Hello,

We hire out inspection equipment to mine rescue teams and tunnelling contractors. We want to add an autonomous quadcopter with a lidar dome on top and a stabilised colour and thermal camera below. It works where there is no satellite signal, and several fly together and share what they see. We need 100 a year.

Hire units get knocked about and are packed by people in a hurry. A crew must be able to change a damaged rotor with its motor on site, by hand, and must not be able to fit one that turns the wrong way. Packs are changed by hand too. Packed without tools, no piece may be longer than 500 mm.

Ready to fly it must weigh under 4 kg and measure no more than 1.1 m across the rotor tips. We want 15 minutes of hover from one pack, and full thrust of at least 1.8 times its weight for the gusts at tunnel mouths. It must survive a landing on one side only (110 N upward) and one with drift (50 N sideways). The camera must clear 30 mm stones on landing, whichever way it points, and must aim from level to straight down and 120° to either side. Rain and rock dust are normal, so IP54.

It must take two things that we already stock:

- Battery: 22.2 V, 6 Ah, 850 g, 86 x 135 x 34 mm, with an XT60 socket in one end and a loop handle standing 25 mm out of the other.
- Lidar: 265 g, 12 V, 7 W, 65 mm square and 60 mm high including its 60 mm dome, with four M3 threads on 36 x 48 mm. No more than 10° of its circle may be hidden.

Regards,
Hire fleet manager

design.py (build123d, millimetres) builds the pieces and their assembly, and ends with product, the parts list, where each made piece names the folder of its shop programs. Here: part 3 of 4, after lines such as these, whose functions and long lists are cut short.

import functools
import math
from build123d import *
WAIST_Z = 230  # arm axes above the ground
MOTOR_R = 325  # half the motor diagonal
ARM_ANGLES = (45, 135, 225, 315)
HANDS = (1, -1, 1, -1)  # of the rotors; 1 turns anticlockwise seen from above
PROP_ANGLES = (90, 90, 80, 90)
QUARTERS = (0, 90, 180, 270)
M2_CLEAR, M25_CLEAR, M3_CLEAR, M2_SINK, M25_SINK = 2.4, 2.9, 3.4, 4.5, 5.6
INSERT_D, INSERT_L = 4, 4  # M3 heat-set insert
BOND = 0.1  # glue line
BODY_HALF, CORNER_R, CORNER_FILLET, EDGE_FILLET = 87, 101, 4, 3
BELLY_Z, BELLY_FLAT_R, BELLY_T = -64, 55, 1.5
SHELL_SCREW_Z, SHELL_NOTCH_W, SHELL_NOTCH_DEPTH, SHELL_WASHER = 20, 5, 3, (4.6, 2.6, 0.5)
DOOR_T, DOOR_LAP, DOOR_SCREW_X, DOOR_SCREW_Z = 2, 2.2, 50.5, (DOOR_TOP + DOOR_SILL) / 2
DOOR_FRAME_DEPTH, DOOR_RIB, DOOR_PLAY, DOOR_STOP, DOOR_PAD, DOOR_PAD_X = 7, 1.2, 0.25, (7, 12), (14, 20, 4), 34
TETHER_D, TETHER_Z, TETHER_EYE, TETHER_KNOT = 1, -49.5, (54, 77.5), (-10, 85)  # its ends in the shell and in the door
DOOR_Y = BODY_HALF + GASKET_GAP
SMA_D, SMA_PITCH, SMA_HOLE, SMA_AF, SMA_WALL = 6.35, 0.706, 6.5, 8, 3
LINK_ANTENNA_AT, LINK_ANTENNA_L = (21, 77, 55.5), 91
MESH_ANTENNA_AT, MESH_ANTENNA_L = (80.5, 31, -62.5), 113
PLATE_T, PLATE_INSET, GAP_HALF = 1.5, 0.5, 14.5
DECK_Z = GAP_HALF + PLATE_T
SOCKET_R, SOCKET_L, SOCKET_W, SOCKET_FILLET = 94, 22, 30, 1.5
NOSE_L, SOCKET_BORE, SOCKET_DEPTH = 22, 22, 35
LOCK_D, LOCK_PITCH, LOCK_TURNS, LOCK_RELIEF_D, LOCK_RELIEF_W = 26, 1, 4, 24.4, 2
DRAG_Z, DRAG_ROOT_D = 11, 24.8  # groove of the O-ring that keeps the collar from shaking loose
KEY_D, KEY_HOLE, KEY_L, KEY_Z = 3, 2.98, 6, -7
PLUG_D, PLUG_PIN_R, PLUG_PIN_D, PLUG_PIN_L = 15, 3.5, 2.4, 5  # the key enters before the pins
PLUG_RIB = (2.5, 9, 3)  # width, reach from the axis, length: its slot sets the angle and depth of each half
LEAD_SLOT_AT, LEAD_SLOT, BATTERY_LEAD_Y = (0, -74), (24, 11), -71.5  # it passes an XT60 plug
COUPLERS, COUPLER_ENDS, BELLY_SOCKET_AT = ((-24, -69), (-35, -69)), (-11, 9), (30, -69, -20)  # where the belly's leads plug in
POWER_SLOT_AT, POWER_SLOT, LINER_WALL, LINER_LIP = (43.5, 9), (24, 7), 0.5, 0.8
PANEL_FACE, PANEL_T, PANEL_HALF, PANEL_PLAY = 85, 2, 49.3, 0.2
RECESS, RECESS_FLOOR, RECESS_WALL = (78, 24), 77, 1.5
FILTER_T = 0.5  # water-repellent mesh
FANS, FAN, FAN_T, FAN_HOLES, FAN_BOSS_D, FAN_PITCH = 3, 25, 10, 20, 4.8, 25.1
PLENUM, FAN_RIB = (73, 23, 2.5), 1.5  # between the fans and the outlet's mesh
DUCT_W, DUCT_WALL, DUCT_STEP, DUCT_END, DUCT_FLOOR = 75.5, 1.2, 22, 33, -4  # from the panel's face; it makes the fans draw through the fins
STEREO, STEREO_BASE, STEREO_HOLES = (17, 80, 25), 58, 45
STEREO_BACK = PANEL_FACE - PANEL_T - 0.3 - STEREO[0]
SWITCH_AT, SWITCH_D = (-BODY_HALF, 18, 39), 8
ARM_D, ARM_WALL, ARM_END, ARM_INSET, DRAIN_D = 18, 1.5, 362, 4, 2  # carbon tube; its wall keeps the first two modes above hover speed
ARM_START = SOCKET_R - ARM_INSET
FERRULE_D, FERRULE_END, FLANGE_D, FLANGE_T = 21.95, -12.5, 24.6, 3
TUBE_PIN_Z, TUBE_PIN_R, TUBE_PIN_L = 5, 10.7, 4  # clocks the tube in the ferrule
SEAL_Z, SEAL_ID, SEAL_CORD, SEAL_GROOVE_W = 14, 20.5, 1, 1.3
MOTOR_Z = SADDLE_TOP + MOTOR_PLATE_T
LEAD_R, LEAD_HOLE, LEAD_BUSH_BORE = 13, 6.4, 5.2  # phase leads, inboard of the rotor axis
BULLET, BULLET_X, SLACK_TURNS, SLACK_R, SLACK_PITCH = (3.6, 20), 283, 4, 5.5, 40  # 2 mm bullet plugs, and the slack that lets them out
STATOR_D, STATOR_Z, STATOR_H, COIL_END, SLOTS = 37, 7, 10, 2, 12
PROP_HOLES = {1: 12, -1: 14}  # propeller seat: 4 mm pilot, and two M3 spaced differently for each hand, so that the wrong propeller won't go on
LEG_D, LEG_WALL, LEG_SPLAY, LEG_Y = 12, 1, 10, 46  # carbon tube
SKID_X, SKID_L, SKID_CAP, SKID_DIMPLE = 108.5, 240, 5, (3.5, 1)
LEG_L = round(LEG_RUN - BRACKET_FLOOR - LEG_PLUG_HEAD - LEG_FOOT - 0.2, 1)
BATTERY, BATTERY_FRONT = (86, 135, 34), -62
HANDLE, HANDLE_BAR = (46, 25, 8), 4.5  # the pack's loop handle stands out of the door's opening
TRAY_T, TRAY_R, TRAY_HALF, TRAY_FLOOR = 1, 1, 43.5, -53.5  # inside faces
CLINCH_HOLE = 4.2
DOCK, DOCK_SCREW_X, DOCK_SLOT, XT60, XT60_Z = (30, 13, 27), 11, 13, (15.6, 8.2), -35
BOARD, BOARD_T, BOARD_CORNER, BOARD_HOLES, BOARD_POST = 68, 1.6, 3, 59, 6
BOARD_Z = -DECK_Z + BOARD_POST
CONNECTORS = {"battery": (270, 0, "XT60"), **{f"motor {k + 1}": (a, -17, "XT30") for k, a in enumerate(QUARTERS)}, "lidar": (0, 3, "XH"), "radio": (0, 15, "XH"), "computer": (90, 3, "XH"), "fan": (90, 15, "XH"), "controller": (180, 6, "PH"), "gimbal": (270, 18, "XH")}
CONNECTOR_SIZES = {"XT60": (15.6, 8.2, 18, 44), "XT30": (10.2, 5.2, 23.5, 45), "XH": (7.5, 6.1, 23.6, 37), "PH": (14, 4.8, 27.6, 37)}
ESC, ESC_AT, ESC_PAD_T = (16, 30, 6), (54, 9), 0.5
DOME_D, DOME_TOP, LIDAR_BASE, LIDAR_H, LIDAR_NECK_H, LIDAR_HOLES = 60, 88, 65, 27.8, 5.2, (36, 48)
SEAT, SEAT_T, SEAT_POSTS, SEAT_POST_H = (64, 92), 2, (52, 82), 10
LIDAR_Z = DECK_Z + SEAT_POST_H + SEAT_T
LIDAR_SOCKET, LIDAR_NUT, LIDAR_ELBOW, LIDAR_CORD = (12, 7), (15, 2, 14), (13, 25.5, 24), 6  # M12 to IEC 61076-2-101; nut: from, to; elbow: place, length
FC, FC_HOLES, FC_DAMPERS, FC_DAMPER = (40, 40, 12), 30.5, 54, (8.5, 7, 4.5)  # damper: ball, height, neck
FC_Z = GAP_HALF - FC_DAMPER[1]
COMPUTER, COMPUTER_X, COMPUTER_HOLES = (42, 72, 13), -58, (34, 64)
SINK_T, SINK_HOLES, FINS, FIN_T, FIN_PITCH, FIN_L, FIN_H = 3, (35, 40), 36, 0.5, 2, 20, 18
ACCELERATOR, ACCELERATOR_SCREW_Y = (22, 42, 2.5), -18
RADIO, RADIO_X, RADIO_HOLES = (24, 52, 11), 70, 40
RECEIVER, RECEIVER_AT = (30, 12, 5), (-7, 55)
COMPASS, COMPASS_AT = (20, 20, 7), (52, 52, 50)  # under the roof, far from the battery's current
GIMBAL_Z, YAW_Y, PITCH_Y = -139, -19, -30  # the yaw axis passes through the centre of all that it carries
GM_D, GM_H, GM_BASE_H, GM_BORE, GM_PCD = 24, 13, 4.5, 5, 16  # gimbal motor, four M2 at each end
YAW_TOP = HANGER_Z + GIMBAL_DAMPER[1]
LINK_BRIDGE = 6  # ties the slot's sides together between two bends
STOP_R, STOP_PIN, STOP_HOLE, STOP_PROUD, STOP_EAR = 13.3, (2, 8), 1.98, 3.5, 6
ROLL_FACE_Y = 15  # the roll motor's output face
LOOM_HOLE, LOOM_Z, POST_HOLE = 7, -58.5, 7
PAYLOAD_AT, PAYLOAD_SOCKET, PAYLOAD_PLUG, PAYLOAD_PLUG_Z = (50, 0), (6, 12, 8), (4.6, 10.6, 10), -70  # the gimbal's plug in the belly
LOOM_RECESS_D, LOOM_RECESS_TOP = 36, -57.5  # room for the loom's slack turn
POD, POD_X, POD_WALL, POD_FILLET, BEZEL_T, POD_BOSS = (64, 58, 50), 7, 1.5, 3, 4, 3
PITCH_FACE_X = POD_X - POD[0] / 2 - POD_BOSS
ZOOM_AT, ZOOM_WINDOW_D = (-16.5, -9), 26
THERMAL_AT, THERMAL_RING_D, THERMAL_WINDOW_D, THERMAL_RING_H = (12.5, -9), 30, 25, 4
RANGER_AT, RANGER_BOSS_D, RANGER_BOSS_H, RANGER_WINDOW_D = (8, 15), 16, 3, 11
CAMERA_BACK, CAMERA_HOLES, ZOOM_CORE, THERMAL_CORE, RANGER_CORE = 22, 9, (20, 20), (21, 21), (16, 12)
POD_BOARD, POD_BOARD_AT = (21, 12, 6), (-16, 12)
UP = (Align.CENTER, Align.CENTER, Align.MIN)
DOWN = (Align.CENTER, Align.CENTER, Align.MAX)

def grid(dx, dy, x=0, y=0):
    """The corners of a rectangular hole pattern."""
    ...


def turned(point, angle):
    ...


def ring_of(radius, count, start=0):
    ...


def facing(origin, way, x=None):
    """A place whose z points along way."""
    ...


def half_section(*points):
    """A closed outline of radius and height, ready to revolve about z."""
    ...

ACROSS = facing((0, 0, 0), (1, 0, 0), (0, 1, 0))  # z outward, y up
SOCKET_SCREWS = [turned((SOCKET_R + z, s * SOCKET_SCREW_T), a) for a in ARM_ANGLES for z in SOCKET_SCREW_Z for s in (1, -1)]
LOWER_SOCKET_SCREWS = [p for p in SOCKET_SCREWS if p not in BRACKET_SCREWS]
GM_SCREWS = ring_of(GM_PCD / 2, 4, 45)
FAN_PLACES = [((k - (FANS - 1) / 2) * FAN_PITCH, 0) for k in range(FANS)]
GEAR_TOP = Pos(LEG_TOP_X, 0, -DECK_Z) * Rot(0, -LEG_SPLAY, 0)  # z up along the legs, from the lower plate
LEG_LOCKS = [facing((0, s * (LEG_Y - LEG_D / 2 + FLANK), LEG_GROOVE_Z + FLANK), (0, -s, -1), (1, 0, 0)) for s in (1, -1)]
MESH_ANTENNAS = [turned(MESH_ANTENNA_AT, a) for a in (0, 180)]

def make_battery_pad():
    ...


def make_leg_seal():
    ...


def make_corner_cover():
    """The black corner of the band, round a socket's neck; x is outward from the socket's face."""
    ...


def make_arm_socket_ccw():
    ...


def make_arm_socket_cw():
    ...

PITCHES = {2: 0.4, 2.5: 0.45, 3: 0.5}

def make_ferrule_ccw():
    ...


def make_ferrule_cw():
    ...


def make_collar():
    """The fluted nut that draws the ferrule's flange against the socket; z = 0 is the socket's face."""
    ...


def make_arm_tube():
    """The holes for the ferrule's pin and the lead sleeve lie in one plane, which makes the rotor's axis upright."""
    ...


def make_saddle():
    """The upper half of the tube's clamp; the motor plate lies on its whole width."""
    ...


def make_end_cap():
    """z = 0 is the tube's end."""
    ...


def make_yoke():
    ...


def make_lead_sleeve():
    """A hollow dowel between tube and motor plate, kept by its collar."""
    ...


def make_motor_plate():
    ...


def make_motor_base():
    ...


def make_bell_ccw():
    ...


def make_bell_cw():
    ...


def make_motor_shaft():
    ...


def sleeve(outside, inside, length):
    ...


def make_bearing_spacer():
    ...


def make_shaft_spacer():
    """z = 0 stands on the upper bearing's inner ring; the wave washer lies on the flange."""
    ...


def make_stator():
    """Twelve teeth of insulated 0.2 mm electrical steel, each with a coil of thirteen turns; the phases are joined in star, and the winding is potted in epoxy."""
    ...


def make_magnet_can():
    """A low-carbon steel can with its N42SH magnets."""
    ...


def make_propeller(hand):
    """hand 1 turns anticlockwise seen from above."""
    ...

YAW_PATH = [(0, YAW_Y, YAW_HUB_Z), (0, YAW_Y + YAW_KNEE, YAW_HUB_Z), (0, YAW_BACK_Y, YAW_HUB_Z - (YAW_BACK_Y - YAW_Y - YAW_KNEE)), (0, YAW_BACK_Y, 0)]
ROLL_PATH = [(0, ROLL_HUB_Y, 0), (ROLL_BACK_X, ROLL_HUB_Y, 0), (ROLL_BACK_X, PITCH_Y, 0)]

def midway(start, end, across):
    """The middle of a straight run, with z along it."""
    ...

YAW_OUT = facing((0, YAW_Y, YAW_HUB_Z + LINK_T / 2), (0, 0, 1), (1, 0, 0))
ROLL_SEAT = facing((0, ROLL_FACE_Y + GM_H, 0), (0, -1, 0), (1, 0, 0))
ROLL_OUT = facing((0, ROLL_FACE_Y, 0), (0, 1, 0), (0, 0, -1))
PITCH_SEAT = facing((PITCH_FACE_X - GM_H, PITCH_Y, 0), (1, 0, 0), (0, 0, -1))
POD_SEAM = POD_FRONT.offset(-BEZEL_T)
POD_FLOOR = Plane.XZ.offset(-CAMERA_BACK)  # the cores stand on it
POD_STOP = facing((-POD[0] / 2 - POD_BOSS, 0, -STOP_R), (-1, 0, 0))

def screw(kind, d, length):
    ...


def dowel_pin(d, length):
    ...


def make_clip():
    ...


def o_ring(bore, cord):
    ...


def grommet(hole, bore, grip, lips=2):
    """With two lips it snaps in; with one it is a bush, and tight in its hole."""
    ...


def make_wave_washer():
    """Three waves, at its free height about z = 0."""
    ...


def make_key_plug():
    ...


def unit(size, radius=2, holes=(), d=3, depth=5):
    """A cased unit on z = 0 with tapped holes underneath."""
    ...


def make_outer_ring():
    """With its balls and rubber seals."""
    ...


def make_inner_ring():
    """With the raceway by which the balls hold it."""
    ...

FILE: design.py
def make_insert():
    with BuildPart() as insert:
        Cylinder(INSERT_D / 2, INSERT_L, align=DOWN)
        Hole(1.5)
    return insert.part


def make_battery():
    """Its front is y = 0, with the XT60 socket sunk in it."""
    w, long, high = BATTERY
    with BuildPart() as pack:
        Box(w, long, high, align=(Align.CENTER, Align.MIN, Align.MIN))
        fillet(pack.edges(), 2.5)
        with Locations((0, 0, XT60_Z - TRAY_FLOOR)):
            Box(XT60[0] + 0.1, 15, XT60[1] + 0.1, mode=Mode.SUBTRACT)
        with BuildSketch(Plane.XY.offset(high / 2)):
            with Locations((0, long)):
                RectangleRounded(HANDLE[0], 2 * HANDLE[1], 8)
                RectangleRounded(HANDLE[0] - 2 * HANDLE_BAR, 2 * (HANDLE[1] - HANDLE_BAR), 8 - HANDLE_BAR, mode=Mode.SUBTRACT)
        extrude(amount=HANDLE[2] / 2, both=True)
    return pack.part


def make_dock_plug():
    with BuildPart() as plug:
        with Locations((0, 7, 0)):
            Box(XT60[0], DOCK[1] + 6 - BOND, XT60[1], align=(Align.CENTER, Align.MAX, Align.CENTER))
        chamfer(plug.edges().group_by(Axis.Y)[-1], 0.8)
    return plug.part


def connector(kind):
    """A board socket with its keyed plug in it; x runs outward from the board's middle."""
    w, high, rear, front = CONNECTOR_SIZES[kind]
    with BuildPart() as pair:
        with Locations((rear, 0, 0)):
            Box(BOARD / 2 + 1.2 - rear, w, high, align=(Align.MIN, Align.CENTER, Align.MIN))
        with Locations((rear + 1, 0, 0.3)):
            Box(front - rear - 1, w - 0.6, high - 0.6, align=(Align.MIN, Align.CENTER, Align.MIN))
    return pair.part


def arm_connector(male):
    """Three-pole plug in the ferrule, with tapered pins, or its receptacle in the socket, with floating contacts behind funnels; z as for the socket."""
    start, end = (FERRULE_END, -ARM_INSET) if male else (-SOCKET_L, NOSE_L - SOCKET_DEPTH)
    with BuildPart() as part:
        with Locations((0, 0, start)):
            Cylinder(PLUG_D / 2, end - start, align=UP)
            Box(*PLUG_RIB, align=(Align.CENTER, Align.MAX, Align.MIN))
        with Locations(*[(x, y, start if male else end) for x, y in ring_of(PLUG_PIN_R, 3, 90)]):
            if male:
                Cylinder(PLUG_PIN_D / 2, PLUG_PIN_L, align=DOWN)
            else:
                CounterSinkHole(PLUG_PIN_D / 2, PLUG_PIN_D / 2 + 0.6, PLUG_PIN_L + 0.5, 60)
        if male:
            chamfer(part.edges().group_by(Axis.Z)[0], 0.5)
    return part.part


def make_speed_controller():
    w, long, high = ESC
    with BuildPart() as esc:
        add(unit((w, long, high - 2), 1))
        with GridLocations(w / 2, 6, 2, 3):
            Box(5.5, 5, high, align=UP)
    return esc.part


def make_fan():
    with BuildPart() as fan:
        with BuildSketch():
            RectangleRounded(FAN, FAN, 2)
            Circle(FAN / 2 - 1, mode=Mode.SUBTRACT)
            Circle(6)
            with PolarLocations(8.5, 7):
                Rectangle(7.5, 1.2, rotation=25)
            with Locations(*grid(FAN_HOLES, FAN_HOLES)):
                Circle(M2_CLEAR / 2, mode=Mode.SUBTRACT)
        extrude(amount=FAN_T)
    return fan.part


def make_switch():
    with BuildPart() as switch:
        revolve(half_section((0, -16), (3, -16), (3, -10), (SWITCH_D / 2, -10), (SWITCH_D / 2, 0), (6, 0), (6, 1), (3, 1.4), (3, 2.4), (0, 2.4)), Axis.Z)
    return switch.part


def make_gimbal_stator():
    with BuildPart() as stator:
        revolve(half_section((GM_BORE / 2 + 1.1, 0), (GM_D / 2, 0), (GM_D / 2, GM_BASE_H), (9, GM_BASE_H), (9, GM_H - 4.3), (GM_BORE / 2 + 1.1, GM_H - 4.3)), Axis.Z)
        with Locations(*GM_SCREWS):
            Cylinder(1, 5, align=UP, mode=Mode.SUBTRACT)
    return stator.part


def make_gimbal_rotor():
    with BuildPart() as rotor:
        revolve(half_section((GM_BORE / 2, 0.5), (GM_BORE / 2 + 1.05, 0.5), (GM_BORE / 2 + 1.05, GM_H - 4.2), (9.3, GM_H - 4.2), (9.3, GM_BASE_H + 0.3), (GM_D / 2, GM_BASE_H + 0.3), (GM_D / 2, GM_H), (GM_BORE / 2, GM_H)), Axis.Z)
        with Locations(*[(*p, GM_H) for p in GM_SCREWS]):
            Hole(1, 4.1)
    return rotor.part


def pod_camera(body, lens_d, lens_l):
    """A camera core that looks along z from its back, up to the bezel."""
    length = CAMERA_BACK + POD[1] / 2 - BEZEL_T - 0.5
    with BuildPart() as camera:
        add(unit((*body, length - lens_l), 3, [(s * CAMERA_HOLES / 2, 0) for s in (1, -1)], 2, 4.5))
        with Locations((0, 0, length)):
            Cylinder(lens_d / 2, lens_l + 1, align=DOWN)
            CounterSinkHole(lens_d / 2 - 4, lens_d / 2 - 1, 4, 90)
    return camera.part


# ---------------------------------------------------------------- places
HUB = Pos(0, 0, WAIST_Z)
ARMS = [HUB * Rot(0, 0, a) for a in ARM_ANGLES]
ROOTS = [arm * Pos(SOCKET_R, 0, 0) * ACROSS for arm in ARMS]
MOTORS = [arm * Pos(MOTOR_R, 0, MOTOR_Z) for arm in ARMS]
ROTORS = [motor * Rot(0, 0, a) for motor, a in zip(MOTORS, PROP_ANGLES)]
GEARS = [HUB * Rot(0, 0, a) * GEAR_TOP for a in (0, 180)]
LEGS = [gear * Pos(0, s * LEG_Y, 0) for gear in GEARS for s in (1, -1)]
BAYS = [HUB * Rot(0, 0, a) for a in QUARTERS]
PANELS = [bay * Pos(PANEL_FACE, 0, 0) * ACROSS for bay in BAYS]
FILTER_Z = RECESS_FLOOR - PANEL_FACE - RECESS_WALL - FILTER_T
DOOR = HUB * facing((0, DOOR_Y, DOOR_SCREW_Z), (0, 1, 0), (-1, 0, 0))
SHELL_SEATS = [arm * Pos(CORNER_R - SHELL_NOTCH_DEPTH, 0, s * SHELL_SCREW_Z) * ACROSS for arm in ARMS for s in (1, -1)]
JACKS = [HUB * Pos(LINK_ANTENNA_AT), *[HUB * facing(p, (0, 0, -1), (0, 1, 0)) for p in MESH_ANTENNAS]]
COMPUTER_AT = HUB * Pos(COMPUTER_X, 0, DECK_Z + SINK_T)
CARRIER_TOP = 6 + BOARD_T
GIMBAL = HUB * Pos(0, 0, GIMBAL_Z)
GIMBAL_MOTORS = [GIMBAL * YAW_OUT * Pos(0, 0, GM_H) * Rot(180, 0, 0), GIMBAL * ROLL_SEAT, GIMBAL * PITCH_SEAT]
CAMERA = GIMBAL * Pos(POD_X, PITCH_Y, 0)
BEZEL = CAMERA * POD_SEAM.location
CORES = CAMERA * POD_FLOOR.location
LINK_FACES = [GIMBAL * face for face in (YAW_OUT, ROLL_SEAT, ROLL_OUT, PITCH_SEAT)]
STOP_PINS = [p * Pos(0, 0, STOP_PROUD - STOP_PIN[1]) for p in (LINK_FACES[0] * Pos(0, -STOP_R), LINK_FACES[2] * Pos(0, -STOP_R), CAMERA * POD_STOP)]
PAYLOAD_SOCKETS = [HUB * Pos(*PAYLOAD_AT, BELLY_Z), HUB * Pos(BELLY_SOCKET_AT) * Rot(0, 0, 90)]
LIDAR_PORT = HUB * Pos(LIDAR_BASE / 2, 0, LIDAR_Z + LIDAR_H / 2) * ACROSS
FAN_Z = -PANEL_T - PLENUM[2] - FAN_T
FLIP = Rot(180, 0, 0)


def over(points, z, place=HUB):
    """Places for parts that stand on the level z."""
    return [place * Pos(x, y, z) for x, y in points]


def under(points, z, place=HUB):
    return [p * FLIP for p in over(points, z, place)]


def point(place, *at):
    return [round(v, 3) for v in (place * Pos(*at)).position] if at else point(place, 0, 0, 0)


def heading(place, way=(0, 0, 1)):
    return [round(v, 6) for v in (place * Pos(way)).position - place.position]

# ---------------------------------------------------------------- cables
def lead(d, finish, corners, place=HUB):
    """A cable along straight runs with bends of a little over three diameters. A corner is (x, y, z), or (body, x, y, z)."""
    bodies = [c[0] if len(c) > 3 else "frame" for c in corners]
    spots = [(place * Pos(c[-3:])).position for c in corners]
    ways = [(b - a).normalized() for a, b in zip(spots, spots[1:])]
    through = [(bodies[0], spots[0], ways[0])]
    for body, spot, a, b in zip(bodies[1:], spots[1:], ways, ways[1:]):
        run = max(3.15 * d * math.tan(math.radians(a.get_angle(b)) / 2), d)
        through += [(body, spot - a * run, a), (body, spot + b * run, b)]
    through.append((bodies[-1], spots[-1], ways[-1]))
    return {"d": d, "finish": finish, "through": [[body, [round(v, 2) for v in p], [round(v, 4) for v in way]] for body, p, way in through]}


def mouth(name, across=0):
    """Where a lead leaves its plug on the power board."""
    edge, along, kind = CONNECTORS[name]
    return turned((CONNECTOR_SIZES[kind][3], along + across, BOARD_Z + BOARD_T + CONNECTOR_SIZES[kind][1] / 2), edge)


def slack_lead(d, finish, start, arm):
    """A phase lead from its pin, start degrees round the arm, laid in slack turns along the tube to its bullet plug."""
    run = (BULLET_X - ARM_START - SLACK_TURNS * SLACK_PITCH) / 2
    through = [((ARM_START, *turned((PLUG_PIN_R, 0), start)), (1, 0, 0))]
    for k in range(4 * SLACK_TURNS + 1):
        angle = start + 60 + 90 * k
        through.append(((ARM_START + run + k * SLACK_PITCH / 4, *turned((SLACK_R, 0), angle)), Vector(SLACK_PITCH, *turned((0, 2 * math.pi * SLACK_R), angle)).normalized()))
    through.append(((BULLET_X, *turned((0.6 * PLUG_PIN_R, 0), start + 120)), (1, 0, 0)))
    return {"d": d, "finish": finish, "through": [["frame", point(arm, *p), heading(arm, way)] for p, way in through]}


RED, BLACK, GREY, BLUE = "#c0281e plastic", "black rubber", "grey plastic", "#2850a0 plastic"
FC_TOP = FC_Z + FC[2]
PORT_Y, PORT_Z = COMPUTER[1] / 2, DECK_Z + SINK_T + 10  # the computer's sockets


def controller_port(along, edge):
    """The last run of a lead into a socket on top of the flight controller."""
    return [turned((FC[0] / 2 - 5, along, z), edge) for z in (FC_TOP + 4, FC_TOP)]


def controller_riser(along, edge):
    """From beside the power board up through the deck's notch, where it is plugged before the lidar goes on."""
    return [*[turned((x, along, z), edge) for x, z in ((41.5, 4), (29, 4), (29, FC_TOP + 4))], *controller_port(along, edge)]


def drive_leads():
    esc_x, esc_y = ESC_AT
    esc_z, esc_in, esc_out = -GAP_HALF + ESC_PAD_T + 2, esc_y - ESC[1] / 2, esc_y + ESC[1] / 2
    cables = []
    for across, colour in ((3.6, BLACK), (-3.6, RED)):
        x, y, z = mouth("battery", across)
        cables.append(lead(3.8, colour, [(x, BATTERY_LEAD_Y, XT60_Z + XT60[1] / 2), (x, BATTERY_LEAD_Y, z), (x, y, z)]))
    for bay, arm in zip(BAYS, ARMS):
        for across, colour in ((2.5, BLACK), (-2.5, RED)):
            x, y, z = mouth("motor 1", across)
            cables.append(lead(2.3, colour, [(x, y, z), (esc_x + 1 - across, y, z - 2), (esc_x + 1 - across, esc_in, esc_z)], bay))
        cables.append(lead(1.2, GREY, [(esc_x - ESC[0] / 2, 10, esc_z), (41.5, 10, esc_z), *controller_riser(10, 0)], bay))
        for angle in (90, 210, 330):
            t, z = turned((PLUG_PIN_R, 0), angle)
            x, rear = esc_x - 1.3 * t, SOCKET_R - SOCKET_L
            cables.append(lead(2.3, BLACK, [(x, esc_out, esc_z), (x, esc_out + 5, esc_z + 1), turned((rear - 13 - t, t, z), ARM_ANGLES[0]), turned((rear, t, z), ARM_ANGLES[0])], bay))
            x, joint = MOTOR_R - LEAD_R - 0.4 * z, (BULLET_X + BULLET[1], 0.6 * t, 0.6 * z)
            cables += [slack_lead(2.3, BLACK, angle, arm), lead(BULLET[0], RED, [(BULLET_X, *joint[1:]), joint], arm), lead(2.3, BLACK, [joint, (x, *joint[1:]), (x, 0.4 * t, MOTOR_Z + STATOR_Z - COIL_END)], arm)]
    return cables


def deck_leads():
    small_z, over_z, slot_x = mouth("lidar")[2], FC_TOP + 4, POWER_SLOT_AT[0]
    cord_x, cord_z, fork = LIDAR_BASE / 2 + LIDAR_ELBOW[1], LIDAR_Z + LIDAR_H / 2, (32, -49)
    fan_x, fan_y = -PANEL_FACE - FAN_Z, DUCT_W / 2 - 1.2
    socket_x, socket_y, socket_top = *BELLY_SOCKET_AT[:2], BELLY_SOCKET_AT[2] + PAYLOAD_SOCKET[2]
    cables = [
        lead(1.2, GREY, [mouth("controller"), (-41.5, *mouth("controller")[1:]), *controller_riser(6, 180)]),
        lead(LIDAR_CORD, BLACK, [(cord_x, -LIDAR_ELBOW[2], cord_z), (cord_x, fork[1], cord_z), (*fork, cord_z)]),
        lead(2, RED, [mouth("lidar"), (slot_x, 3, small_z), (slot_x, 3, 25), (slot_x, fork[1], 25), (22, fork[1], 25), (22, fork[1], cord_z - 1.2), (*fork, cord_z - 1.2)]),
        lead(2.2, BLUE, [(*fork, cord_z + 1.2), (-20, fork[1], cord_z + 1.2), (-62, fork[1], PORT_Z + 2), (-62, -PORT_Y, PORT_Z)]),
        lead(2, RED, [mouth("radio"), (slot_x, 15, small_z), (slot_x, 15, 23), (RADIO_X - RADIO[0] / 2, 15, 23)]),
        lead(2.4, RED, [mouth("computer"), (-3, 44.8, small_z), (-3, 44.8, 34), (-35, 52, 34), (-54, 52, PORT_Z), (-54, PORT_Y, PORT_Z)]),
        lead(2.2, BLUE, [(STEREO_BACK, -34, 8), (52, -34, 8), (12, -53, 8), (2, -53, PORT_Z), (-56, -53, PORT_Z), (-56, -PORT_Y, PORT_Z)]),
        lead(2.2, BLUE, [(RADIO_X, RADIO[1] / 2, 22), (RADIO_X, 42, 22), (45, 60, 26), (-62, 58, PORT_Z), (-62, PORT_Y, PORT_Z)]),
        lead(1.2, GREY, [(-68, -PORT_Y, PORT_Z - 2), (-68, -47, PORT_Z - 4), (-4, -47, over_z), *controller_port(-4, 270)]),
        lead(1.2, GREY, [(5, RECEIVER_AT[1] - RECEIVER[1] / 2, 19), (5, 40, 19), (5, 32, over_z), *controller_port(-5, 90)]),
        lead(1.4, RED, [mouth("gimbal"), (18, -58, small_z), (socket_x - 2, socket_y, small_z), (socket_x - 2, socket_y, socket_top)]),
        lead(1.4, BLUE, [(-50, -PORT_Y, PORT_Z - 2.5), (-50, -57, PORT_Z - 2.5), (14, -57, PORT_Z - 2.5), (14, -57, 5), (socket_x + 2, socket_y, 5), (socket_x + 2, socket_y, socket_top)]),
    ]
    for o, colour in ((0.6, RED), (-0.6, BLACK)):  # the fans, one after the other
        x, y, z = mouth("fan", o)
        cables.append(lead(1.1, colour, [(x, y, z), (x, 42 + o, z), (x, 42 + o, 9 - o), (x, 58, 9 - o), (-30, 58, 9 - o), (-30, fan_y, 9 - o), (fan_x, fan_y, 9 - o)]))
        for (first, _), (second, _) in zip(FAN_PLACES, FAN_PLACES[1:]):
            cables.append(lead(1.1, colour, [(along, 1 - FAN / 2 + o, FAN_Z - rise) for along, rise in ((first + 5, 0), (first + 5, 4), (second - 5, 4), (second - 5, 0))], PANELS[2]))
    for (x, y), port, run, drop, z in zip(COUPLERS, (66, 76), (-60, -63), (-6, -12), (5, 8)):
        cables.append(lead(1.8, BLACK, [(port, -RADIO[1] / 2, 22), (port, -40, 22), (45, run, 22), (drop, run, 22), (drop, run, z), (x, y, z), (x, y, COUPLER_ENDS[1] - DECK_Z)]))
    return cables


def shell_leads():
    """The leads of canopy and belly, each long enough to be plugged while its shell is held 70 mm off the frame, and the door's cord."""
    (compass_x, compass_y), compass_z = (COMPASS_AT[0] - COMPASS[0] / 2, COMPASS_AT[1]), COMPASS_AT[2] - COMPASS[2] / 2
    link_x, link_y, receiver_y = *LINK_ANTENNA_AT[:2], RECEIVER_AT[1]
    (jack_x, jack_y), jack_z, low = MESH_ANTENNA_AT[:2], MESH_ANTENNA_AT[2] + SMA_WALL + 8, COUPLER_ENDS[0] - DECK_Z
    riser = [(jack_x, jack_y, jack_z), (jack_x, jack_y, jack_z + 6), (60, jack_y - 8, -36)]
    (first_x, first_y), (second_x, second_y) = COUPLERS
    plug_x, plug_y, plug_z = *BELLY_SOCKET_AT[:2], BELLY_SOCKET_AT[2] + PAYLOAD_PLUG_Z - BELLY_Z
    belly = lambda o: [(plug_x + o, plug_y, plug_z), (plug_x + o, plug_y, -40), (PAYLOAD_AT[0] + o, plug_y - o, -40), (PAYLOAD_AT[0] + o, 35, -40), (PAYLOAD_AT[0] + o, 35, LOOM_Z), (PAYLOAD_AT[0] + o, PAYLOAD_AT[1] + PAYLOAD_SOCKET[1] / 2, LOOM_Z)]
    cord = [(TETHER_EYE[0] - 1.5, TETHER_EYE[1]), (49, TETHER_EYE[1]), (46, 74.5), (36, 74.5), (30, 78), (-34, 78), (-34, TETHER_KNOT[1]), TETHER_KNOT]
    return [
        *[lead(1.1, colour, [(SWITCH_AT[0] + 16, SWITCH_AT[1], SWITCH_AT[2] + o), (-60, SWITCH_AT[1], SWITCH_AT[2] + o), (-45, compass_y + 5, compass_z + o), (compass_x, compass_y + 5, compass_z + o)]) for o, colour in ((0.8, RED), (-0.8, BLACK))],
        lead(1.2, GREY, [(compass_x, compass_y, compass_z), (-25, compass_y, compass_z), (-25, compass_y, 37), (12, compass_y, 37), (12, compass_y, FC_TOP + 4), *controller_port(-12, 90)]),
        lead(1.8, BLACK, [(link_x, link_y, LINK_ANTENNA_AT[2] - SMA_WALL - 8), (link_x, link_y, 36), (-25, link_y, 36), (-25, link_y, 22), (link_x, link_y, 22), (link_x, receiver_y, 19), (RECEIVER_AT[0] + RECEIVER[0] / 2, receiver_y, 19)]),
        lead(1.8, BLACK, [*riser, (60, -60, -36), (40, -80, -47), (first_x, -80, -47), (first_x, first_y, -40), (first_x, first_y, low)]),
        lead(1.8, BLACK, [*[turned(p, 180) for p in riser], (-60, 20, -36), (-54, 20, -50), (-54, second_y, -48), (second_x, second_y, -48), (second_x, second_y, low)]),
        lead(1.4, RED, belly(-1.5)), lead(1.4, BLUE, belly(1.5)),
        lead(TETHER_D, "black fabric", [*[(*p, TETHER_Z) for p in cord], (*TETHER_KNOT, DOOR_SCREW_Z - DOOR_PAD[1] / 2 + DOOR_RIB)]),
    ]


def gimbal_leads():
    """From the payload plug and a slack turn, supply and bus go from motor to motor; the video line runs beside them to the pod.
    They lie in the arms' open slots, and their micro plugs pass the straight hollow shafts."""
    z0, (plug_x, plug_y), turn_z = GIMBAL_Z, PAYLOAD_AT, LOOM_RECESS_TOP - 2
    turn = ((plug_x - PAYLOAD_PLUG[0] / 2, plug_y, PAYLOAD_PLUG_Z + 1.5), (36, plug_y, PAYLOAD_PLUG_Z + 1.5), (17, YAW_Y + 10, -64), (6, YAW_Y + 10, turn_z), (-10, YAW_Y + 10, turn_z), (-10, YAW_Y, turn_z))
    pigtail = lambda o: [*[(x, y, z - o) for x, y, z in turn], (-o, YAW_Y, turn_z - o)]
    hop = [point(midway(*YAW_PATH[1:3], (1, 0, 0)), 0, up, along * LINK_BRIDGE) for up, along in ((0, -1.7), (-3.4, -0.8), (-3.4, 0.8), (0, 1.7))]  # over the bridge
    yaw = lambda o: [("yaw", x - o, y, z + z0) for x, y, z in (*YAW_PATH[:2], *hop, *YAW_PATH[2:])]
    roll = lambda o: [("roll", x, y, z + z0 + o) for x, y, z in ROLL_PATH]
    board_y = CAMERA_BACK - POD_BOARD[2]
    pod = lambda o: [("pod", POD_X + x, PITCH_Y + y, z0 + z) for x, y, z in ((-26.5, o, 0), (-26.5, o, 15), (-16.5 - o, o, 15), (-16.5 - o, board_y, 15))]
    o, roll_back, pitch_back = 0.75, ("yaw", -0.75, ROLL_FACE_Y + GM_H - 2, z0), ("roll", PITCH_FACE_X - GM_H + 2, PITCH_Y, z0 + 0.75)
    cables = [
        lead(1.4, RED, [*pigtail(o), (-o, YAW_Y, YAW_TOP)]),
        lead(1.4, RED, [(-o, YAW_Y, YAW_TOP), *yaw(o), roll_back]),
        lead(1.4, RED, [roll_back, *roll(o), pitch_back]),
        lead(1.4, RED, [pitch_back, *pod(o)]),
        lead(1.4, BLUE, [*pigtail(-o), *yaw(-o), *roll(-o), *pod(-o)]),
    ]
    # In the pod, one lead from each core to the controller.
    for corners in ([(-14, 8, ZOOM_AT[1] + ZOOM_CORE[1] / 2), (-14, 8, 9)], [(THERMAL_AT[0] - THERMAL_CORE[0] / 2, 6, -3), (-3.5, 6, -3), (-3.5, 6, 8), (-8, 12, 8)], [(RANGER_AT[0] - RANGER_CORE[0] / 2, 10, 15), (-8, 10, 15)]):
        cables.append(lead(1.2, GREY, [("pod", *p) for p in (*corners, (corners[-1][0], board_y, corners[-1][2]))], CAMERA))
    return cables


# ---------------------------------------------------------------- order of assembly
ABOVE, BELOW = [0, 0, 1], [0, 0, -1]


def copies(name, count=1, set_number=0):
    """The names of one set of copies of a piece."""
    return [f"{name}-{set_number * count + k + 1}" for k in range(count)]


def handed(name, k):
    """The copy on arm k of a piece that has a hand."""
    return f"{name} {'CCW' if HANDS[k] > 0 else 'CW'}-{k // 2 + 1}"


def put(names, way=None, travel=40):
    names = [names] if isinstance(names, str) else names
    return {"put": names, "from": list(way), "travel": travel} if way else {"put": names}


def group(name, steps, way, travel=60):
    return [{"group": name, "steps": steps}, put("@" + name, way, travel)]


def back(way):
    return [-v for v in way]


def arm_steps(k):
    one, out = (lambda name: f"{name}-{k + 1}"), heading(ROOTS[k])
    lower, upper = ([f"Bearing {ring} ring-{2 * k + j}" for ring in ("outer", "inner")] for j in (1, 2))
    rotor = [put(handed("Bell", k)), put(one("Motor shaft"), ABOVE), put(one("Magnet can"), BELOW), put(one("Wave washer"), BELOW), put(one("Shaft spacer"), BELOW)]
    motor = [put(one("Motor base")), put(upper, BELOW), put(one("Bearing spacer"), BELOW), put(lower, BELOW), put(one("Lead bush"), BELOW), put(one("Stator"), ABOVE), *group(f"rotor {k + 1}", rotor, ABOVE),
             {"put": [one("Shaft clip")], "path": [heading(ROTORS[k], (5.2, 0, 0)), [0, 0, -20]]}, put(one("Motor plate"), BELOW), put(copies("Motor screw", 4, k), BELOW)]
    return [put(handed("Ferrule", k)), put(one("Arm seal"), back(out)), put(one("Arm plug"), back(out)), put(one("Arm tube"), out, 60), put(one("Tube pin"), BELOW), put(one("Collar"), out, 290), put(one("End cap"), out),
            put(one("Lead sleeve"), ABOVE), put(copies("Yoke", 2, k), BELOW), put(copies("Saddle", 2, k), ABOVE), *group(f"motor {k + 1}", motor, ABOVE), put(copies("Yoke screw", 4, k), ABOVE)]


def panel_steps(k):
    out = heading(PANELS[k])
    inserts = put(copies("Panel insert", 2, k), ABOVE)
    return [[put("Camera panel-1"), inserts, put([*copies("Stereo window", 2), "Colour window-1"], out)],
            [put("Vent panel-1"), inserts, put("Vent filter-1", back(out))],
            [put("Fan panel-1"), inserts, {"put": ["Fan filter-1"], "path": [[PLENUM[2] + 1, 0, 0], [0, 0, 40]]}, *[put(fan, ABOVE) for fan in copies("Fan", FANS)], put(copies("Fan screw", 2 * FANS), back(out))],
            [put("Vent panel-2"), inserts, put("Vent filter-2", back(out))]][k]


def gear_steps(k):
    up, along = heading(GEARS[k]), heading(GEARS[k], (0, 1, 0))
    steps = [put(f"Skid-{k + 1}")]
    for n, way in ((2 * k + 1, along), (2 * k + 2, back(along))):
        steps += [put(f"Tee-{n}", way, 110), put(f"Skid plug-{n}", way), put(f"Leg-{n}", up), put(f"Leg plug-{n}", up)]
    return [*group(f"gear {k + 1}", steps, back(up), 90), *[put(f"{name}-{2 * k + j + 1}", heading(GEARS[k] * lock), travel) for name, travel in (("Leg set screw", 70), ("Key plug", 12)) for j, lock in enumerate(LEG_LOCKS)]]


def gimbal_steps():
    """The loom is threaded through each motor as it goes on, plugged in the pod, and sealed at its entry with soft silicone, not drawn, before the lid is shut."""
    front, rear, left, right = [0, -1, 0], [0, 1, 0], [-1, 0, 0], [1, 0, 0]
    motor = lambda k: [f"Gimbal stator-{k}", f"Gimbal rotor-{k}"]
    head = [put("Damper plate-1"), put("Loom bush-1", ABOVE), put("Yaw drum-1", BELOW), put(motor(1), BELOW), put(copies("Stator screw", 4), ABOVE)]
    hanger = [put("Damper ring-1"), put(copies("Gimbal damper", 4), ABOVE), *group("yaw motor", head, ABOVE)]
    yaw = [put("Yaw arm-1"), put("Stop pin-1", ABOVE), put("Tilt drum-1", front, 15), put(motor(2), front), put(copies("Link screw", 4, 1), rear)]
    roll = [put("Roll arm-1"), put("Stop pin-2", rear), put("Tilt drum-2", right)]
    bezel = [put("Pod bezel-1"), put("Lens ring-1", front), put(["Zoom window-1", "Thermal window-1", "Rangefinder window-1"], front)]
    pod = [put("Pod housing-1"), put("Stop pin-3", left), put(motor(3), left), put(copies("Rotor screw", 4), right, 80), *group("side", [put("Side cover-1"), put("Trim weight-1", left)], right), put(copies("Side cover screw", 2), right),
           *group("back", [put("Pod back plate-1"), put("Pod controller-1", front)], rear), put(["Zoom camera-1", "Thermal camera-1", "Rangefinder-1"], front, 70), put(copies("Core screw", 6), rear),
           *group("bezel", bezel, front), put(copies("Bezel screw", 4), front), put("Pod heat sink-1", front)]
    return [*group("hanger", hanger, BELOW), put(copies("Hanger screw", 4), BELOW), *group("yaw link", yaw, BELOW), put(copies("Link screw", 4, 0), BELOW), *group("roll link", roll, front, 110), put(copies("Link screw", 4, 2), front),
            {"group": "pod", "steps": pod}, {"put": ["@pod"], "path": [[GM_H + 2, 0, 0], [0, -130, 0]]}, put(copies("Link screw", 4, 3), left),
            put("Pod lid-1", ABOVE, 5), put(copies("Lid screw", 2), ABOVE, 10), put("Payload plug-1", BELOW, 6)]


def assembly_order():
    """The waist stays open on all sides, and the flight controller from above, until the deck is down and its leads are plugged."""
    outs = [heading(root) for root in ROOTS]
    order = [put("Lower plate-1"), put(copies("Board post", 4), BELOW), put(["Lead slot trim-1", "Payload socket-2"], ABOVE), put(copies("Coax coupler", 2), BELOW), put(copies("Coupler nut", 2), ABOVE), put(copies("Battery pad", 4), BELOW)]
    for k, out in enumerate(outs, 1):
        order += group(f"socket {k}", [put(handed("Arm socket", k - 1)), put(f"Key dowel-{k}", ABOVE), put(f"Arm receptacle-{k}", back(out)), put(f"Corner cover-{k}", out), put(f"Collar ring-{k}", out)], ABOVE)
    socket_screws = copies("Socket screw", len(LOWER_SOCKET_SCREWS) + len(SOCKET_SCREWS))
    order += [put(socket_screws[:len(LOWER_SOCKET_SCREWS)], BELOW), put(copies("Leg bracket", 2), BELOW), put(copies("Bracket screw", 8), BELOW),
              *group("dock", [put("Battery dock-1"), put("Dock plug-1", [0, 1, 0])], BELOW), put(copies("Dock screw", 2), ABOVE),
              *group("tray", [put("Battery tray-1"), put(copies("Tray nut", 4), BELOW, 10), put(copies("Gimbal post", 4), ABOVE, 70)], BELOW), put(copies("Tray screw", 4), ABOVE),
              put(copies("Thermal tape", 4), ABOVE), put(copies("Speed controller", 4), ABOVE), put("Air baffle-1", ABOVE),
              *group("power board", [put("Power board-1"), put(BOARD_PLUGS, ABOVE)], ABOVE), put(copies("Board screw", 4), ABOVE)]
    controller = [put("Controller plate-1"), put("Flight controller-1", ABOVE), put(copies("Controller screw", 4), BELOW)]
    lidar = [put("Lidar seat-1"), put(["Lidar base-1", "Lidar dome-1"], ABOVE), put(copies("Lidar screw", 4), BELOW)]
    deck = [put("Upper plate-1"), put([*copies("Power slot trim", 2), "Deck slot trim-1"], ABOVE), put("Mesh radio-1", ABOVE), put(copies("Radio screw", 2), BELOW), put("Camera bracket-1", BELOW), put(copies("Angle screw", 2), ABOVE),
            put("Stereo camera-1", [1, 0, 0]), put(copies("Stereo screw", 2), [-1, 0, 0], 15), put("Heat sink-1", ABOVE), put(copies("Sink screw", 4), BELOW), put("Computer pad-1", ABOVE), put("Mission computer-1", ABOVE),
            put(copies("Computer screw", 4), ABOVE), put("AI accelerator-1", ABOVE), put("Accelerator screw-1", ABOVE), put("Command receiver-1", ABOVE),
            put(copies("Seat post", 4), ABOVE), put(copies("Seat screw", 4, 0), BELOW), put(copies("Controller damper", 4), BELOW), *group("flight controller", controller, BELOW)]
    order += [*group("deck", deck, ABOVE), put(socket_screws[len(LOWER_SOCKET_SCREWS):], ABOVE)]
    for k, panel in enumerate(PANELS):
        order += group(f"panel {k + 1}", panel_steps(k), heading(panel))
    order += [put(copies("Panel screw", 8), ABOVE), *group("lidar", lidar, ABOVE), put(copies("Seat screw", 4, 1), ABOVE), put("Lidar plug-1", [1, 0, 0], 10),
              put("Shell gasket-1", ABOVE, 90), put("Shell gasket-2", BELOW, 90), put("Payload plug-2", BELOW, 6),
              *group("belly", [put("Lower shell-1"), put(["Antenna jack-2", "Antenna jack-3"], ABOVE, 60), put(copies("Door insert", 2), [0, 1, 0]), put([*copies("Post grommet", 4), "Payload socket-1"], ABOVE, 60),
                               *[put(copies("Leg seal", 2, k), heading(gear)) for k, gear in enumerate(GEARS)]], BELOW, 90),
              *group("canopy", [put("Upper shell-1"), put(["Antenna jack-1", "Compass module-1", "Lidar seal-1"], BELOW, 60), put("Link antenna-1", ABOVE), put("Arming switch-1", [-1, 0, 0]), put("Switch nut-1", [1, 0, 0])], ABOVE, 90)]
    order += [put(copies(name, 2, k), out) for k, out in enumerate(outs) for name in ("Shell washer", "Shell screw")]
    order += [*gear_steps(0), *gear_steps(1), *gimbal_steps(), put(copies("Mesh antenna", 2), BELOW, 20)]
    for k, out in enumerate(outs):
        order += group(f"arm {k + 1}", arm_steps(k), out)
    door = [put("Battery door-1"), put(["Door gasket-1", *copies("Door pad", 2)], [0, -1, 0]), put(copies("Door screw", 2), [0, 1, 0]), put(copies("Door washer", 2), [0, -1, 0])]
    # The pack goes in after the propellers, so that no motor has power while hands are at its blades
    return [*order, put(PROPELLERS, ABOVE), put(copies("Propeller screw", 8), ABOVE), put("Battery-1", [0, 1, 0], 170), *group("door", door, [0, 1, 0])]


# ---------------------------------------------------------------- pieces, bodies and joins
PROPELLERS = [handed("Propeller", k) for k in range(4)]
BOARD_PLUGS = ["XT60 connector-1", *copies("XT30 connector", 4), *copies("XH connector", 5), "PH connector-1"]


def made(name, material, finish, **more):
    return {name: {"folder": name.lower().replace(" ", "_"), "material": material, "finish": finish, **more}}


def bought(name, what, finish=None, grams=None, material=None, **more):
    words = {"bought": what, "finish": finish, "grams": grams, "material": material, **more}
    return {name: {key: value for key, value in words.items() if value is not None}}


def thread(male, d, pitch, start, end):
    return {"male": male, "d": d, "pitch": pitch, "from": list(start), "to": list(end)}


def taps(points, d, start, end):
    return [thread(False, d, PITCHES[d], (x, y, start), (x, y, end)) for x, y in points]


def piece_list():
    grey, black, dark, orange, carbon = "#a6aaa7 paint", "#141514 plastic", "#1d1e1d anodised", "#d2601a anodised", "#232423 plastic"
    flake = "black zinc flake"
    dural, alu, sheet = "aluminium 7075-T6", "aluminium 6061-T6", "aluminium 5052-H32"
    lock, m12 = NOSE_L - LOCK_TURNS * LOCK_PITCH, (LIDAR_NUT[1], LIDAR_SOCKET[1])
    core_holes = taps([(s * CAMERA_HOLES / 2, 0) for s in (1, -1)], 2, 0, 4.5)
    lidar, gimbal_motor = "3D lidar 360 x 59 deg, 905 nm, 12 V 7 W, Ethernet", "gimbal motor 24 x 13, brushless, hollow shaft, with magnetic encoder and driver, 24 V 0.03 N m"
    motor = "frameless brushless outrunner motor 3710, 12 slots 14 poles, 320 rpm/V, 22.2 V 300 W, with potted winding"
    lists = [
        *[made(name, "PA12", grey) for name in ("Upper shell", "Lower shell", "Battery door")],
        *[made(name, "PA12", black) for name in ("Corner cover", "Vent panel", "Camera panel", "Fan panel", "Air baffle", "Battery dock")],
        *[made(name, "PA12", "#2b2d2b plastic") for name in ("End cap", "Tee")], made("Lead sleeve", "acetal (POM)", black),
        *[made(name, "PA12", "#1b1b1e plastic") for name in ("Yaw drum", "Tilt drum", "Pod housing", "Pod bezel", "Side cover")], *[made(name, sheet, dark) for name in ("Yaw arm", "Roll arm")],
        *[made(name, "foam", "black rubber") for name in ("Shell gasket", "Door gasket", "Lidar seal", "Leg seal", "Door pad", "Battery pad")], *[made(name, "fabric", black) for name in ("Vent filter", "Fan filter")],
        *[made(name, dural, dark) for name in ("Lower plate", "Upper plate", "Motor plate", "Damper ring", "Damper plate", "Controller plate", "Lidar seat", "Saddle", "Yoke", "Motor base", "Leg bracket")],
        *[made(f"Arm socket {hand}", dural, dark, threads=[thread(True, LOCK_D, LOCK_PITCH, (0, 0, lock - 0.5), (0, 0, NOSE_L))]) for hand in ("CCW", "CW")],
        made("Ferrule CCW", dural, dark), made("Ferrule CW", dural, orange),
        made("Collar", dural, "#2a2b2a anodised", threads=[thread(False, LOCK_D, LOCK_PITCH, (0, 0, lock), (0, 0, NOSE_L + FLANGE_T - LOCK_RELIEF_W))]),
        bought("Arm tube", f"roll-wrapped carbon tube {ARM_D} x {ARM_D - 2 * ARM_WALL:g}, cut to {ARM_END - ARM_START} and drilled", carbon, 32.5, "carbon fibre"),
        *[bought(name, f"roll-wrapped carbon tube {LEG_D} x {LEG_D - 2 * LEG_WALL}, cut to {length}", carbon, grams, "carbon fibre") for name, length, grams in (("Leg", LEG_L, 9.9), ("Skid", SKID_L, 12.9))],
        *[made(name, alu, "aluminium") for name in ("Bell CCW", "Bell CW", "Leg plug", "Camera bracket")], made("Heat sink", "aluminium 6063-T6", "aluminium"), made("Pod back plate", alu, dark), made("Trim weight", "brass C360", "brass"), made("Battery tray", sheet, "aluminium"),
        made("Motor shaft", "stainless steel 420", "stainless steel"), *[made(name, "stainless steel 303", "stainless steel") for name in ("Bearing spacer", "Shaft spacer")],
        made("Lens ring", alu, orange), made("Pod heat sink", alu, orange), made("Pod lid", dural, orange), made("Power board", "FR4", "green"),
        bought("Stator", motor, "copper", 58, "steel"), bought("Magnet can", motor, "#202120 paint", 31, "steel"),
        # The bearings are of the rubber-sealed kind, 684-2RS
        bought("Bearing outer ring", "BEARING 684"), bought("Bearing inner ring", "BEARING 684"), bought("Shaft clip", "DIN6799 3.2", flexible=True),
        bought("Wave washer", "bearing preload wave washer 7.8 x 9.8 x 0.1", "stainless steel", 0.02, "stainless spring steel 301", flexible=True),
        *[bought(f"Propeller {hand}", f"carbon propeller 15.7 x 5.6 in, {hand}, hub drilled for two M3 at {PROP_HOLES[turn]} mm", "#969895 plastic", 28, "carbon fibre") for hand, turn in (("CCW", 1), ("CW", -1))],
        bought("Arm seal", "ORING 20.5x1", "black rubber", material="rubber EPDM"), bought("Collar ring", "ORING 24.5x1", "black rubber", material="rubber EPDM"),
        bought("Key dowel", "ISO2338 3x6"), bought("Tube pin", "ISO2338 3x4"), bought("Stop pin", "ISO2338 2x8", "stainless steel"),
        *[bought(name, "keyed round three-pole blind-mate connector, 30 A", "#d8b020 plastic", 2, "PA6") for name in ("Arm plug", "Arm receptacle")],
        bought("Loom bush", "rubber cable bush 7 x 5", "black rubber", 0.1, "rubber EPDM"), bought("Post grommet", "rubber grommet 7 x 4.2", "black rubber", 0.2, "rubber EPDM"),
        bought("Lead bush", "silicone cable sleeve 5.2 x 6.6, cut to length", "black rubber", 0.07, "silicone"),
        *[bought(f"{name} slot trim", "rubber edge trim for 1.5 mm sheet, cut to length", "black rubber", 0.2, "rubber EPDM") for name in ("Lead", "Power", "Deck")],
        *[bought(f"Payload {half}", "sealed latching 8-pole connector, 3 A", "#303030 plastic", 0.6, "PA6") for half in ("socket", "plug")],
        bought("Skid plug", "rubber end plug for 12 mm tube", "black rubber", 1.2, "rubber EPDM"), bought("Key plug", "rubber blanking plug 4 mm", "black rubber", 0.14, "rubber EPDM"),
        bought("Shell washer", "nylon sealing washer 2.6 x 4.6 x 0.5", black, 0.007, "PA6"), bought("Door washer", "nylon retaining washer 3 x 5 x 0.5", black, 0.007, "PA6"),
        bought("Gimbal damper", "rubber damper ball 12 x 10", "black rubber", 0.8, "silicone"), bought("Controller damper", "rubber damper ball 8.5 x 7", "#3060b0 plastic", 0.3, "silicone"),
        bought("Battery", "hard-case lithium battery pack 6S 22.2 V 6 Ah with protection, thermistor, loop handle and XT60 socket", "#2c3038 plastic", 850),
        bought("Dock plug", "XT60 plug, right-angle, 60 A", "#d8b020 plastic", 5, "PA6"),
        bought("XT60 connector", "XT60PW socket with plug, 60 A", "#d8b020 plastic", 8, "PA6"), bought("XT30 connector", "XT30PW socket with plug, 30 A peak", "#d8b020 plastic", 2.5, "PA6"),
        bought("XH connector", "JST XH 2-pole socket with plug, 3 A", "white plastic", 0.5, "PA6"), bought("PH connector", "JST PH 6-pole socket with plug, 2 A", "white plastic", 0.6, "PA6"),
        bought("Speed controller", "brushless speed controller 6S 40 A, sensorless, with current limit set to 12 A", "#20242a plastic", 7), bought("Thermal tape", "thermal adhesive pad 16 x 30 x 0.5", "#7fa0c0 plastic", 0.5, "silicone"),
        bought("Computer pad", "soft thermal pad 28 x 50 x 0.75", "#7fa0c0 plastic", 2.4, "silicone"), bought("Compass module", "compass and GNSS module with patch antenna, 5 V 0.2 W", "#b8b0a0 plastic", 8),
        bought("Flight controller", "flight controller with IMU and barometer, 5 V 2 W", "#30343a plastic", 26, threads=taps(grid(FC_HOLES, FC_HOLES), 3, 0, 5.5)),
        bought("Mission computer", "computer module on carrier board, 12 V 15 W", "#1c5a38 plastic", 65, threads=taps([(0, ACCELERATOR_SCREW_Y)], 2, CARRIER_TOP, CARRIER_TOP - 4.5)),
        bought("AI accelerator", "AI accelerator card M.2 2242, 2 W", "#203860 plastic", 6),
        bought("Mesh radio", "mesh radio 2 x 2 MIMO, 12 V 5 W", "#585c60 paint", 32, threads=taps([(0, s * RADIO_HOLES / 2) for s in (1, -1)], 3, 0, 5.5)),
        bought("Command receiver", "command link receiver 868 MHz, 5 V 0.5 W", "#30343a plastic", 4),
        bought("Stereo camera", "stereo depth camera with colour sensor, USB, 5 V 2 W", "#18181a paint", 55, threads=taps([(s * STEREO_HOLES / 2, 0) for s in (1, -1)], 3, 0, 6)),
        bought("Stereo window", "coated glass window 12 x 1", "#5a1a6a plastic", 0.3, "glass"), bought("Colour window", "glass window 10 x 1", "dark grey clear", 0.2, "glass"),
        bought("Lidar base", lidar, "#45484c paint", 235, "aluminium", threads=[*taps(grid(*LIDAR_HOLES), 3, 0, 6), thread(True, LIDAR_SOCKET[0], 1, *[(LIDAR_BASE / 2 + x, 0, LIDAR_H / 2) for x in m12])]),
        bought("Lidar dome", lidar, "#0b2552 plastic", 30, "PC"), bought("Lidar plug", "angled M12 plug of the lidar's cordset, 12-pole", black, 15, "TPU", threads=[thread(False, LIDAR_SOCKET[0], 1, *[(0, 0, z) for z in m12])]),
        bought("Fan", "fan 25 x 25 x 10, 12 V 0.6 W, 1.6 l/s, 60 Pa", black, 7), bought("Arming switch", "sealed latching push switch, M8 x 0.75, 24 V 1 A", "#303030 paint", 4, threads=[thread(True, SWITCH_D, 0.75, (0, 0, 0), (0, 0, -10))]), bought("Switch nut", "ISO4035 M8x0.75"),
        bought("Antenna jack", "SMA bulkhead jack", "brass", 2.5, "brass", threads=[thread(True, SMA_D, SMA_PITCH, (0, 0, 0), (0, 0, 6))]),
        bought("Coax coupler", "coax bulkhead coupler, 1/4-36", "brass", 3.5, "brass", threads=[thread(True, SMA_D, SMA_PITCH, (0, 0, 0), (0, 0, COUPLER_ENDS[1]))]),
        bought("Coupler nut", "thin nut 1/4-36", "brass", 0.4, "brass", threads=[thread(False, SMA_D, SMA_PITCH, (0, 0, 0), (0, 0, 2))]),
        *[bought(name, what, "#1a1b1a plastic", grams, "TPU", threads=[thread(False, SMA_D, SMA_PITCH, (0, 0, 0), (0, 0, 7))]) for name, what, grams in (("Link antenna", "rod antenna 868 MHz, SMA", 8), ("Mesh antenna", "rod antenna 2.4 GHz, SMA", 9))],
        bought("Gimbal stator", gimbal_motor, dark, 12, "aluminium", threads=taps(GM_SCREWS, 2, 0, 5)), bought("Gimbal rotor", gimbal_motor, dark, 10, "aluminium", threads=taps(GM_SCREWS, 2, GM_H, GM_H - 4.1)),
        bought("Zoom camera", "colour zoom camera core, 5 V 1.5 W", "#26282a paint", 30, threads=core_holes), bought("Thermal camera", "thermal camera core 640 x 512 with lens, 5 V 1 W", "#3a3c3e paint", 30, threads=core_holes),
        bought("Rangefinder", "laser rangefinder module, 5 V 1 W", "#26282a paint", 10, threads=core_holes), bought("Pod controller", "gimbal controller and video encoder with IMU, 24 V 2 W", "#1c5a38 plastic", 5),
        bought("Zoom window", "glass window 26 x 1", "dark grey clear", 1.3, "glass"), bought("Thermal window", "germanium window 25 x 1", "#77797a plastic", 2.6, "glass"), bought("Rangefinder window", "filter glass window 11 x 1", "#101412 plastic", 0.3, "glass"),
        bought("Seat post", "aluminium hexagon spacer M3 x 10, tapped through", "aluminium", 0.6, "aluminium", threads=taps([(0, 0)], 3, 0, SEAT_POST_H)),
        # The board posts are of the hardened stainless grade, as 7075 sheet needs
        bought("Board post", "STANDOFF M3x6"), bought("Gimbal post", "STANDOFF M3x22"), bought("Tray nut", "CLINCH M3"), bought("Panel insert", "INSERT M3x4"), bought("Door insert", "INSERT M3x4"),
        *[bought(f"{name} screw", "ISO7380 M3x6 with thread lock", "stainless steel") for name in ("Socket", "Board", "Panel", "Controller", "Radio", "Seat", "Lidar", "Hanger", "Motor")],
        *[bought(f"{name} screw", "ISO7380 M3x5 with thread lock", "stainless steel") for name in ("Tray", "Sink", "Angle")],
        *[bought(f"{name} screw", "ISO7380 M3x8 with thread lock", "stainless steel") for name in ("Stereo", "Propeller")], bought("Bracket screw", "ISO7380 M3x10 with thread lock", "stainless steel"),
        bought("Shell screw", "ISO4762 M2.5x8 with thread lock", flake), bought("Yoke screw", "ISO10642 M2.5x16 with thread lock", flake), bought("Link screw", "ISO10642 M2x8 with thread lock", flake),
        bought("Leg set screw", "ISO4026 M3x10 with thread lock"), bought("Door screw", "knurled thumb screw M3 x 10 with nylon patch", "stainless steel", 1.9, "stainless steel 304", threads=[thread(True, 3, 0.5, (0, 0, 0), (0, 0, -10))]),
        *[bought(f"{name} screw", "ISO7045 M2x6 with thread lock", flake) for name in ("Stator", "Core")], bought("Rotor screw", "ISO7045 M2x8 with thread lock", flake),
        bought("Computer screw", "ISO7045 M2x10 with thread lock"), bought("Accelerator screw", "ISO7045 M2x4 with thread lock"),
        *[bought(f"{name} screw", f"TAPPING 2.2x{length}", flake) for name, length in (("Dock", 9.5), ("Bezel", 6.5), ("Side cover", 6.5), ("Lid", 6.5), ("Fan", 16))],
    ]
    return {name: words for entry in lists for name, words in entry.items()}


def body_list():
    bodies = {"frame": ["Lower plate-1"]}
    for k in range(4):
        bodies[f"rotor {k + 1}"] = [handed("Bell", k), *[f"{name}-{k + 1}" for name in ("Magnet can", "Motor shaft", "Wave washer", "Shaft spacer", "Shaft clip")], *copies("Bearing inner ring", 2, k), PROPELLERS[k], *copies("Propeller screw", 2, k)]
        bodies[f"collar {k + 1}"] = [f"Collar-{k + 1}"]
    bodies["yaw"] = ["Gimbal rotor-1", "Yaw arm-1", "Stop pin-1", "Tilt drum-1", "Gimbal stator-2", *copies("Link screw", 8, 0)]
    bodies["roll"] = ["Gimbal rotor-2", "Roll arm-1", "Stop pin-2", "Tilt drum-2", "Gimbal stator-3", *copies("Link screw", 8, 1)]
    single = ("Pod housing", "Pod bezel", "Side cover", "Trim weight", "Lens ring", "Pod heat sink", "Pod back plate", "Pod lid", "Pod controller", "Zoom camera", "Thermal camera", "Rangefinder", "Zoom window", "Thermal window", "Rangefinder window")
    bodies["pod"] = ["Gimbal rotor-3", "Stop pin-3", *[f"{name}-1" for name in single], *copies("Rotor screw", 4), *copies("Lid screw", 2), *copies("Core screw", 6), *copies("Bezel screw", 4), *copies("Side cover screw", 2)]
    return bodies

def join_list():
    joins = []
    for k in range(1, 5):
        sided = (("Key dowel", "Arm socket", "press"), ("Arm receptacle", "Arm socket", "glue"), ("Corner cover", "Arm socket", "glue"), ("Arm plug", "Ferrule", "glue"), ("Arm tube", "Ferrule", "glue"), ("Tube pin", "Ferrule", "press"), ("Magnet can", "Bell", "glue"), ("Motor shaft", "Bell", "press"))
        joins += [[f"{a}-{k}", handed(b, k - 1), how] for a, b, how in sided]
        same = (("End cap", "Arm tube", "glue"), ("Stator", "Motor base", "glue"), ("Lead bush", "Motor base", "press"), ("Leg plug", "Leg", "glue"), ("Leg", "Tee", "glue"), ("Speed controller", "Thermal tape", "glue"))
        joins += [[f"{a}-{k}", f"{b}-{k}", how] for a, b, how in same]
        joins += [[f"Tee-{k}", f"Skid-{(k + 1) // 2}", "glue"], [f"Skid plug-{k}", f"Skid-{(k + 1) // 2}", "press"]]
        joins += [[ring, f"Motor base-{k}", "press"] for ring in copies("Bearing outer ring", 2, k - 1)]  # a light press with retaining compound
        joins += [[f"{a}-{k}", f"{b}-1", how] for a, b, how in (("Thermal tape", "Lower plate", "glue"), ("Battery pad", "Lower plate", "glue"), ("Post grommet", "Lower shell", "snap"), ("Leg seal", "Lower shell", "glue"), ("Key plug", "Lower shell", "press"),
                  ("Board post", "Lower plate", "press"), ("Tray nut", "Battery tray", "press"), ("Gimbal post", "Battery tray", "press"),
                  ("Gimbal damper", "Damper ring", "snap"), ("Gimbal damper", "Damper plate", "snap"), ("Controller damper", "Upper plate", "snap"), ("Controller damper", "Controller plate", "snap"))]
    for k, panel in enumerate(("Camera panel-1", "Vent panel-1", "Fan panel-1", "Vent panel-2")):
        joins += [[insert, panel, "press"] for insert in copies("Panel insert", 2, k)]
    for k in (1, 2):
        joins += [[f"Vent filter-{k}", f"Vent panel-{k}", "glue"], [f"Stereo window-{k}", "Camera panel-1", "glue"], [f"Door insert-{k}", "Lower shell-1", "press"], [f"Door pad-{k}", "Battery door-1", "glue"], [f"Power slot trim-{k}", "Upper plate-1", "glue"]]
    for k, arm in enumerate(("Yaw arm-1", "Roll arm-1"), 1):
        joins += [[f"Stop pin-{k}", arm, "press"], [f"Tilt drum-{k}", arm, "glue"]]
    joins += [["Shell gasket-1", "Upper plate-1", "glue"], ["Shell gasket-2", "Lower plate-1", "glue"], ["Loom bush-1", "Damper plate-1", "press"], *[[plug, "Power board-1", "solder"] for plug in BOARD_PLUGS]]
    joins += [["Stop pin-3", "Pod housing-1", "glue"], ["Payload socket-2", "Lower plate-1", "glue"]]
    joins += [[jack, shell, "glue"] for jack, shell in zip(copies("Antenna jack", 3), ("Upper shell-1", "Lower shell-1", "Lower shell-1"))]
    glued = (("Colour window", "Camera panel"), ("Door gasket", "Battery door"), ("Lead slot trim", "Lower plate"), ("Deck slot trim", "Upper plate"), ("Payload socket", "Lower shell"),
             ("Fan filter", "Fan panel"), ("Air baffle", "Lower plate"), ("Computer pad", "Heat sink"), ("Compass module", "Upper shell"), ("Lidar seal", "Upper shell"), ("Yaw drum", "Damper plate"), ("Trim weight", "Side cover"),
             ("Dock plug", "Battery dock"), ("Command receiver", "Upper plate"), ("Lens ring", "Pod bezel"), ("Zoom window", "Pod bezel"), ("Rangefinder window", "Pod bezel"),
             ("Thermal window", "Lens ring"), ("Pod heat sink", "Pod housing"), ("Pod back plate", "Pod housing"), ("Pod controller", "Pod back plate"))
    return joins + [[f"{a}-1", f"{b}-1", "glue"] for a, b in glued]


if __name__ == "__main__":
    m3x5, m3x6, m3x8, m2x6, tap_screw = screw("button", 3, 5), screw("button", 3, 6), screw("button", 3, 8), screw("pan", 2, 6), screw("tapping", 2.2, 6.5)
    socket_ccw, socket_cw, ferrule_ccw, ferrule_cw = make_arm_socket_ccw(), make_arm_socket_cw(), make_ferrule_ccw(), make_ferrule_cw()
    collar, arm_tube, cover, tube_pin, stop_pin = make_collar(), make_arm_tube(), make_corner_cover(), dowel_pin(KEY_D, TUBE_PIN_L), dowel_pin(*STOP_PIN)
    saddle, end_cap, yoke, motor_plate = make_saddle(), make_end_cap(), make_yoke(), make_motor_plate()
    base, stator, can, bell_ccw, bell_cw, shaft, clip = make_motor_base(), make_stator(), make_magnet_can(), make_bell_ccw(), make_bell_cw(), make_motor_shaft(), make_clip()
    outer_ring, inner_ring, bearing_spacer, shaft_spacer = make_outer_ring(), make_inner_ring(), make_bearing_spacer(), make_shaft_spacer()
    ccw, cw, dowel, arm_seal, collar_ring = make_propeller(1), make_propeller(-1), dowel_pin(KEY_D, KEY_L), o_ring(SEAL_ID, SEAL_CORD), o_ring(DRAG_ROOT_D, SEAL_CORD)
    lead_sleeve, wave_washer, battery_pad, post_grommet = make_lead_sleeve(), make_wave_washer(), make_battery_pad(), grommet(POST_HOLE, CLINCH_HOLE, BELLY_T)
    arm_plug, receptacle, shell_washer, leg_seal, key_plug = arm_connector(True), arm_connector(False), sleeve(*SHELL_WASHER), make_leg_seal(), make_key_plug()
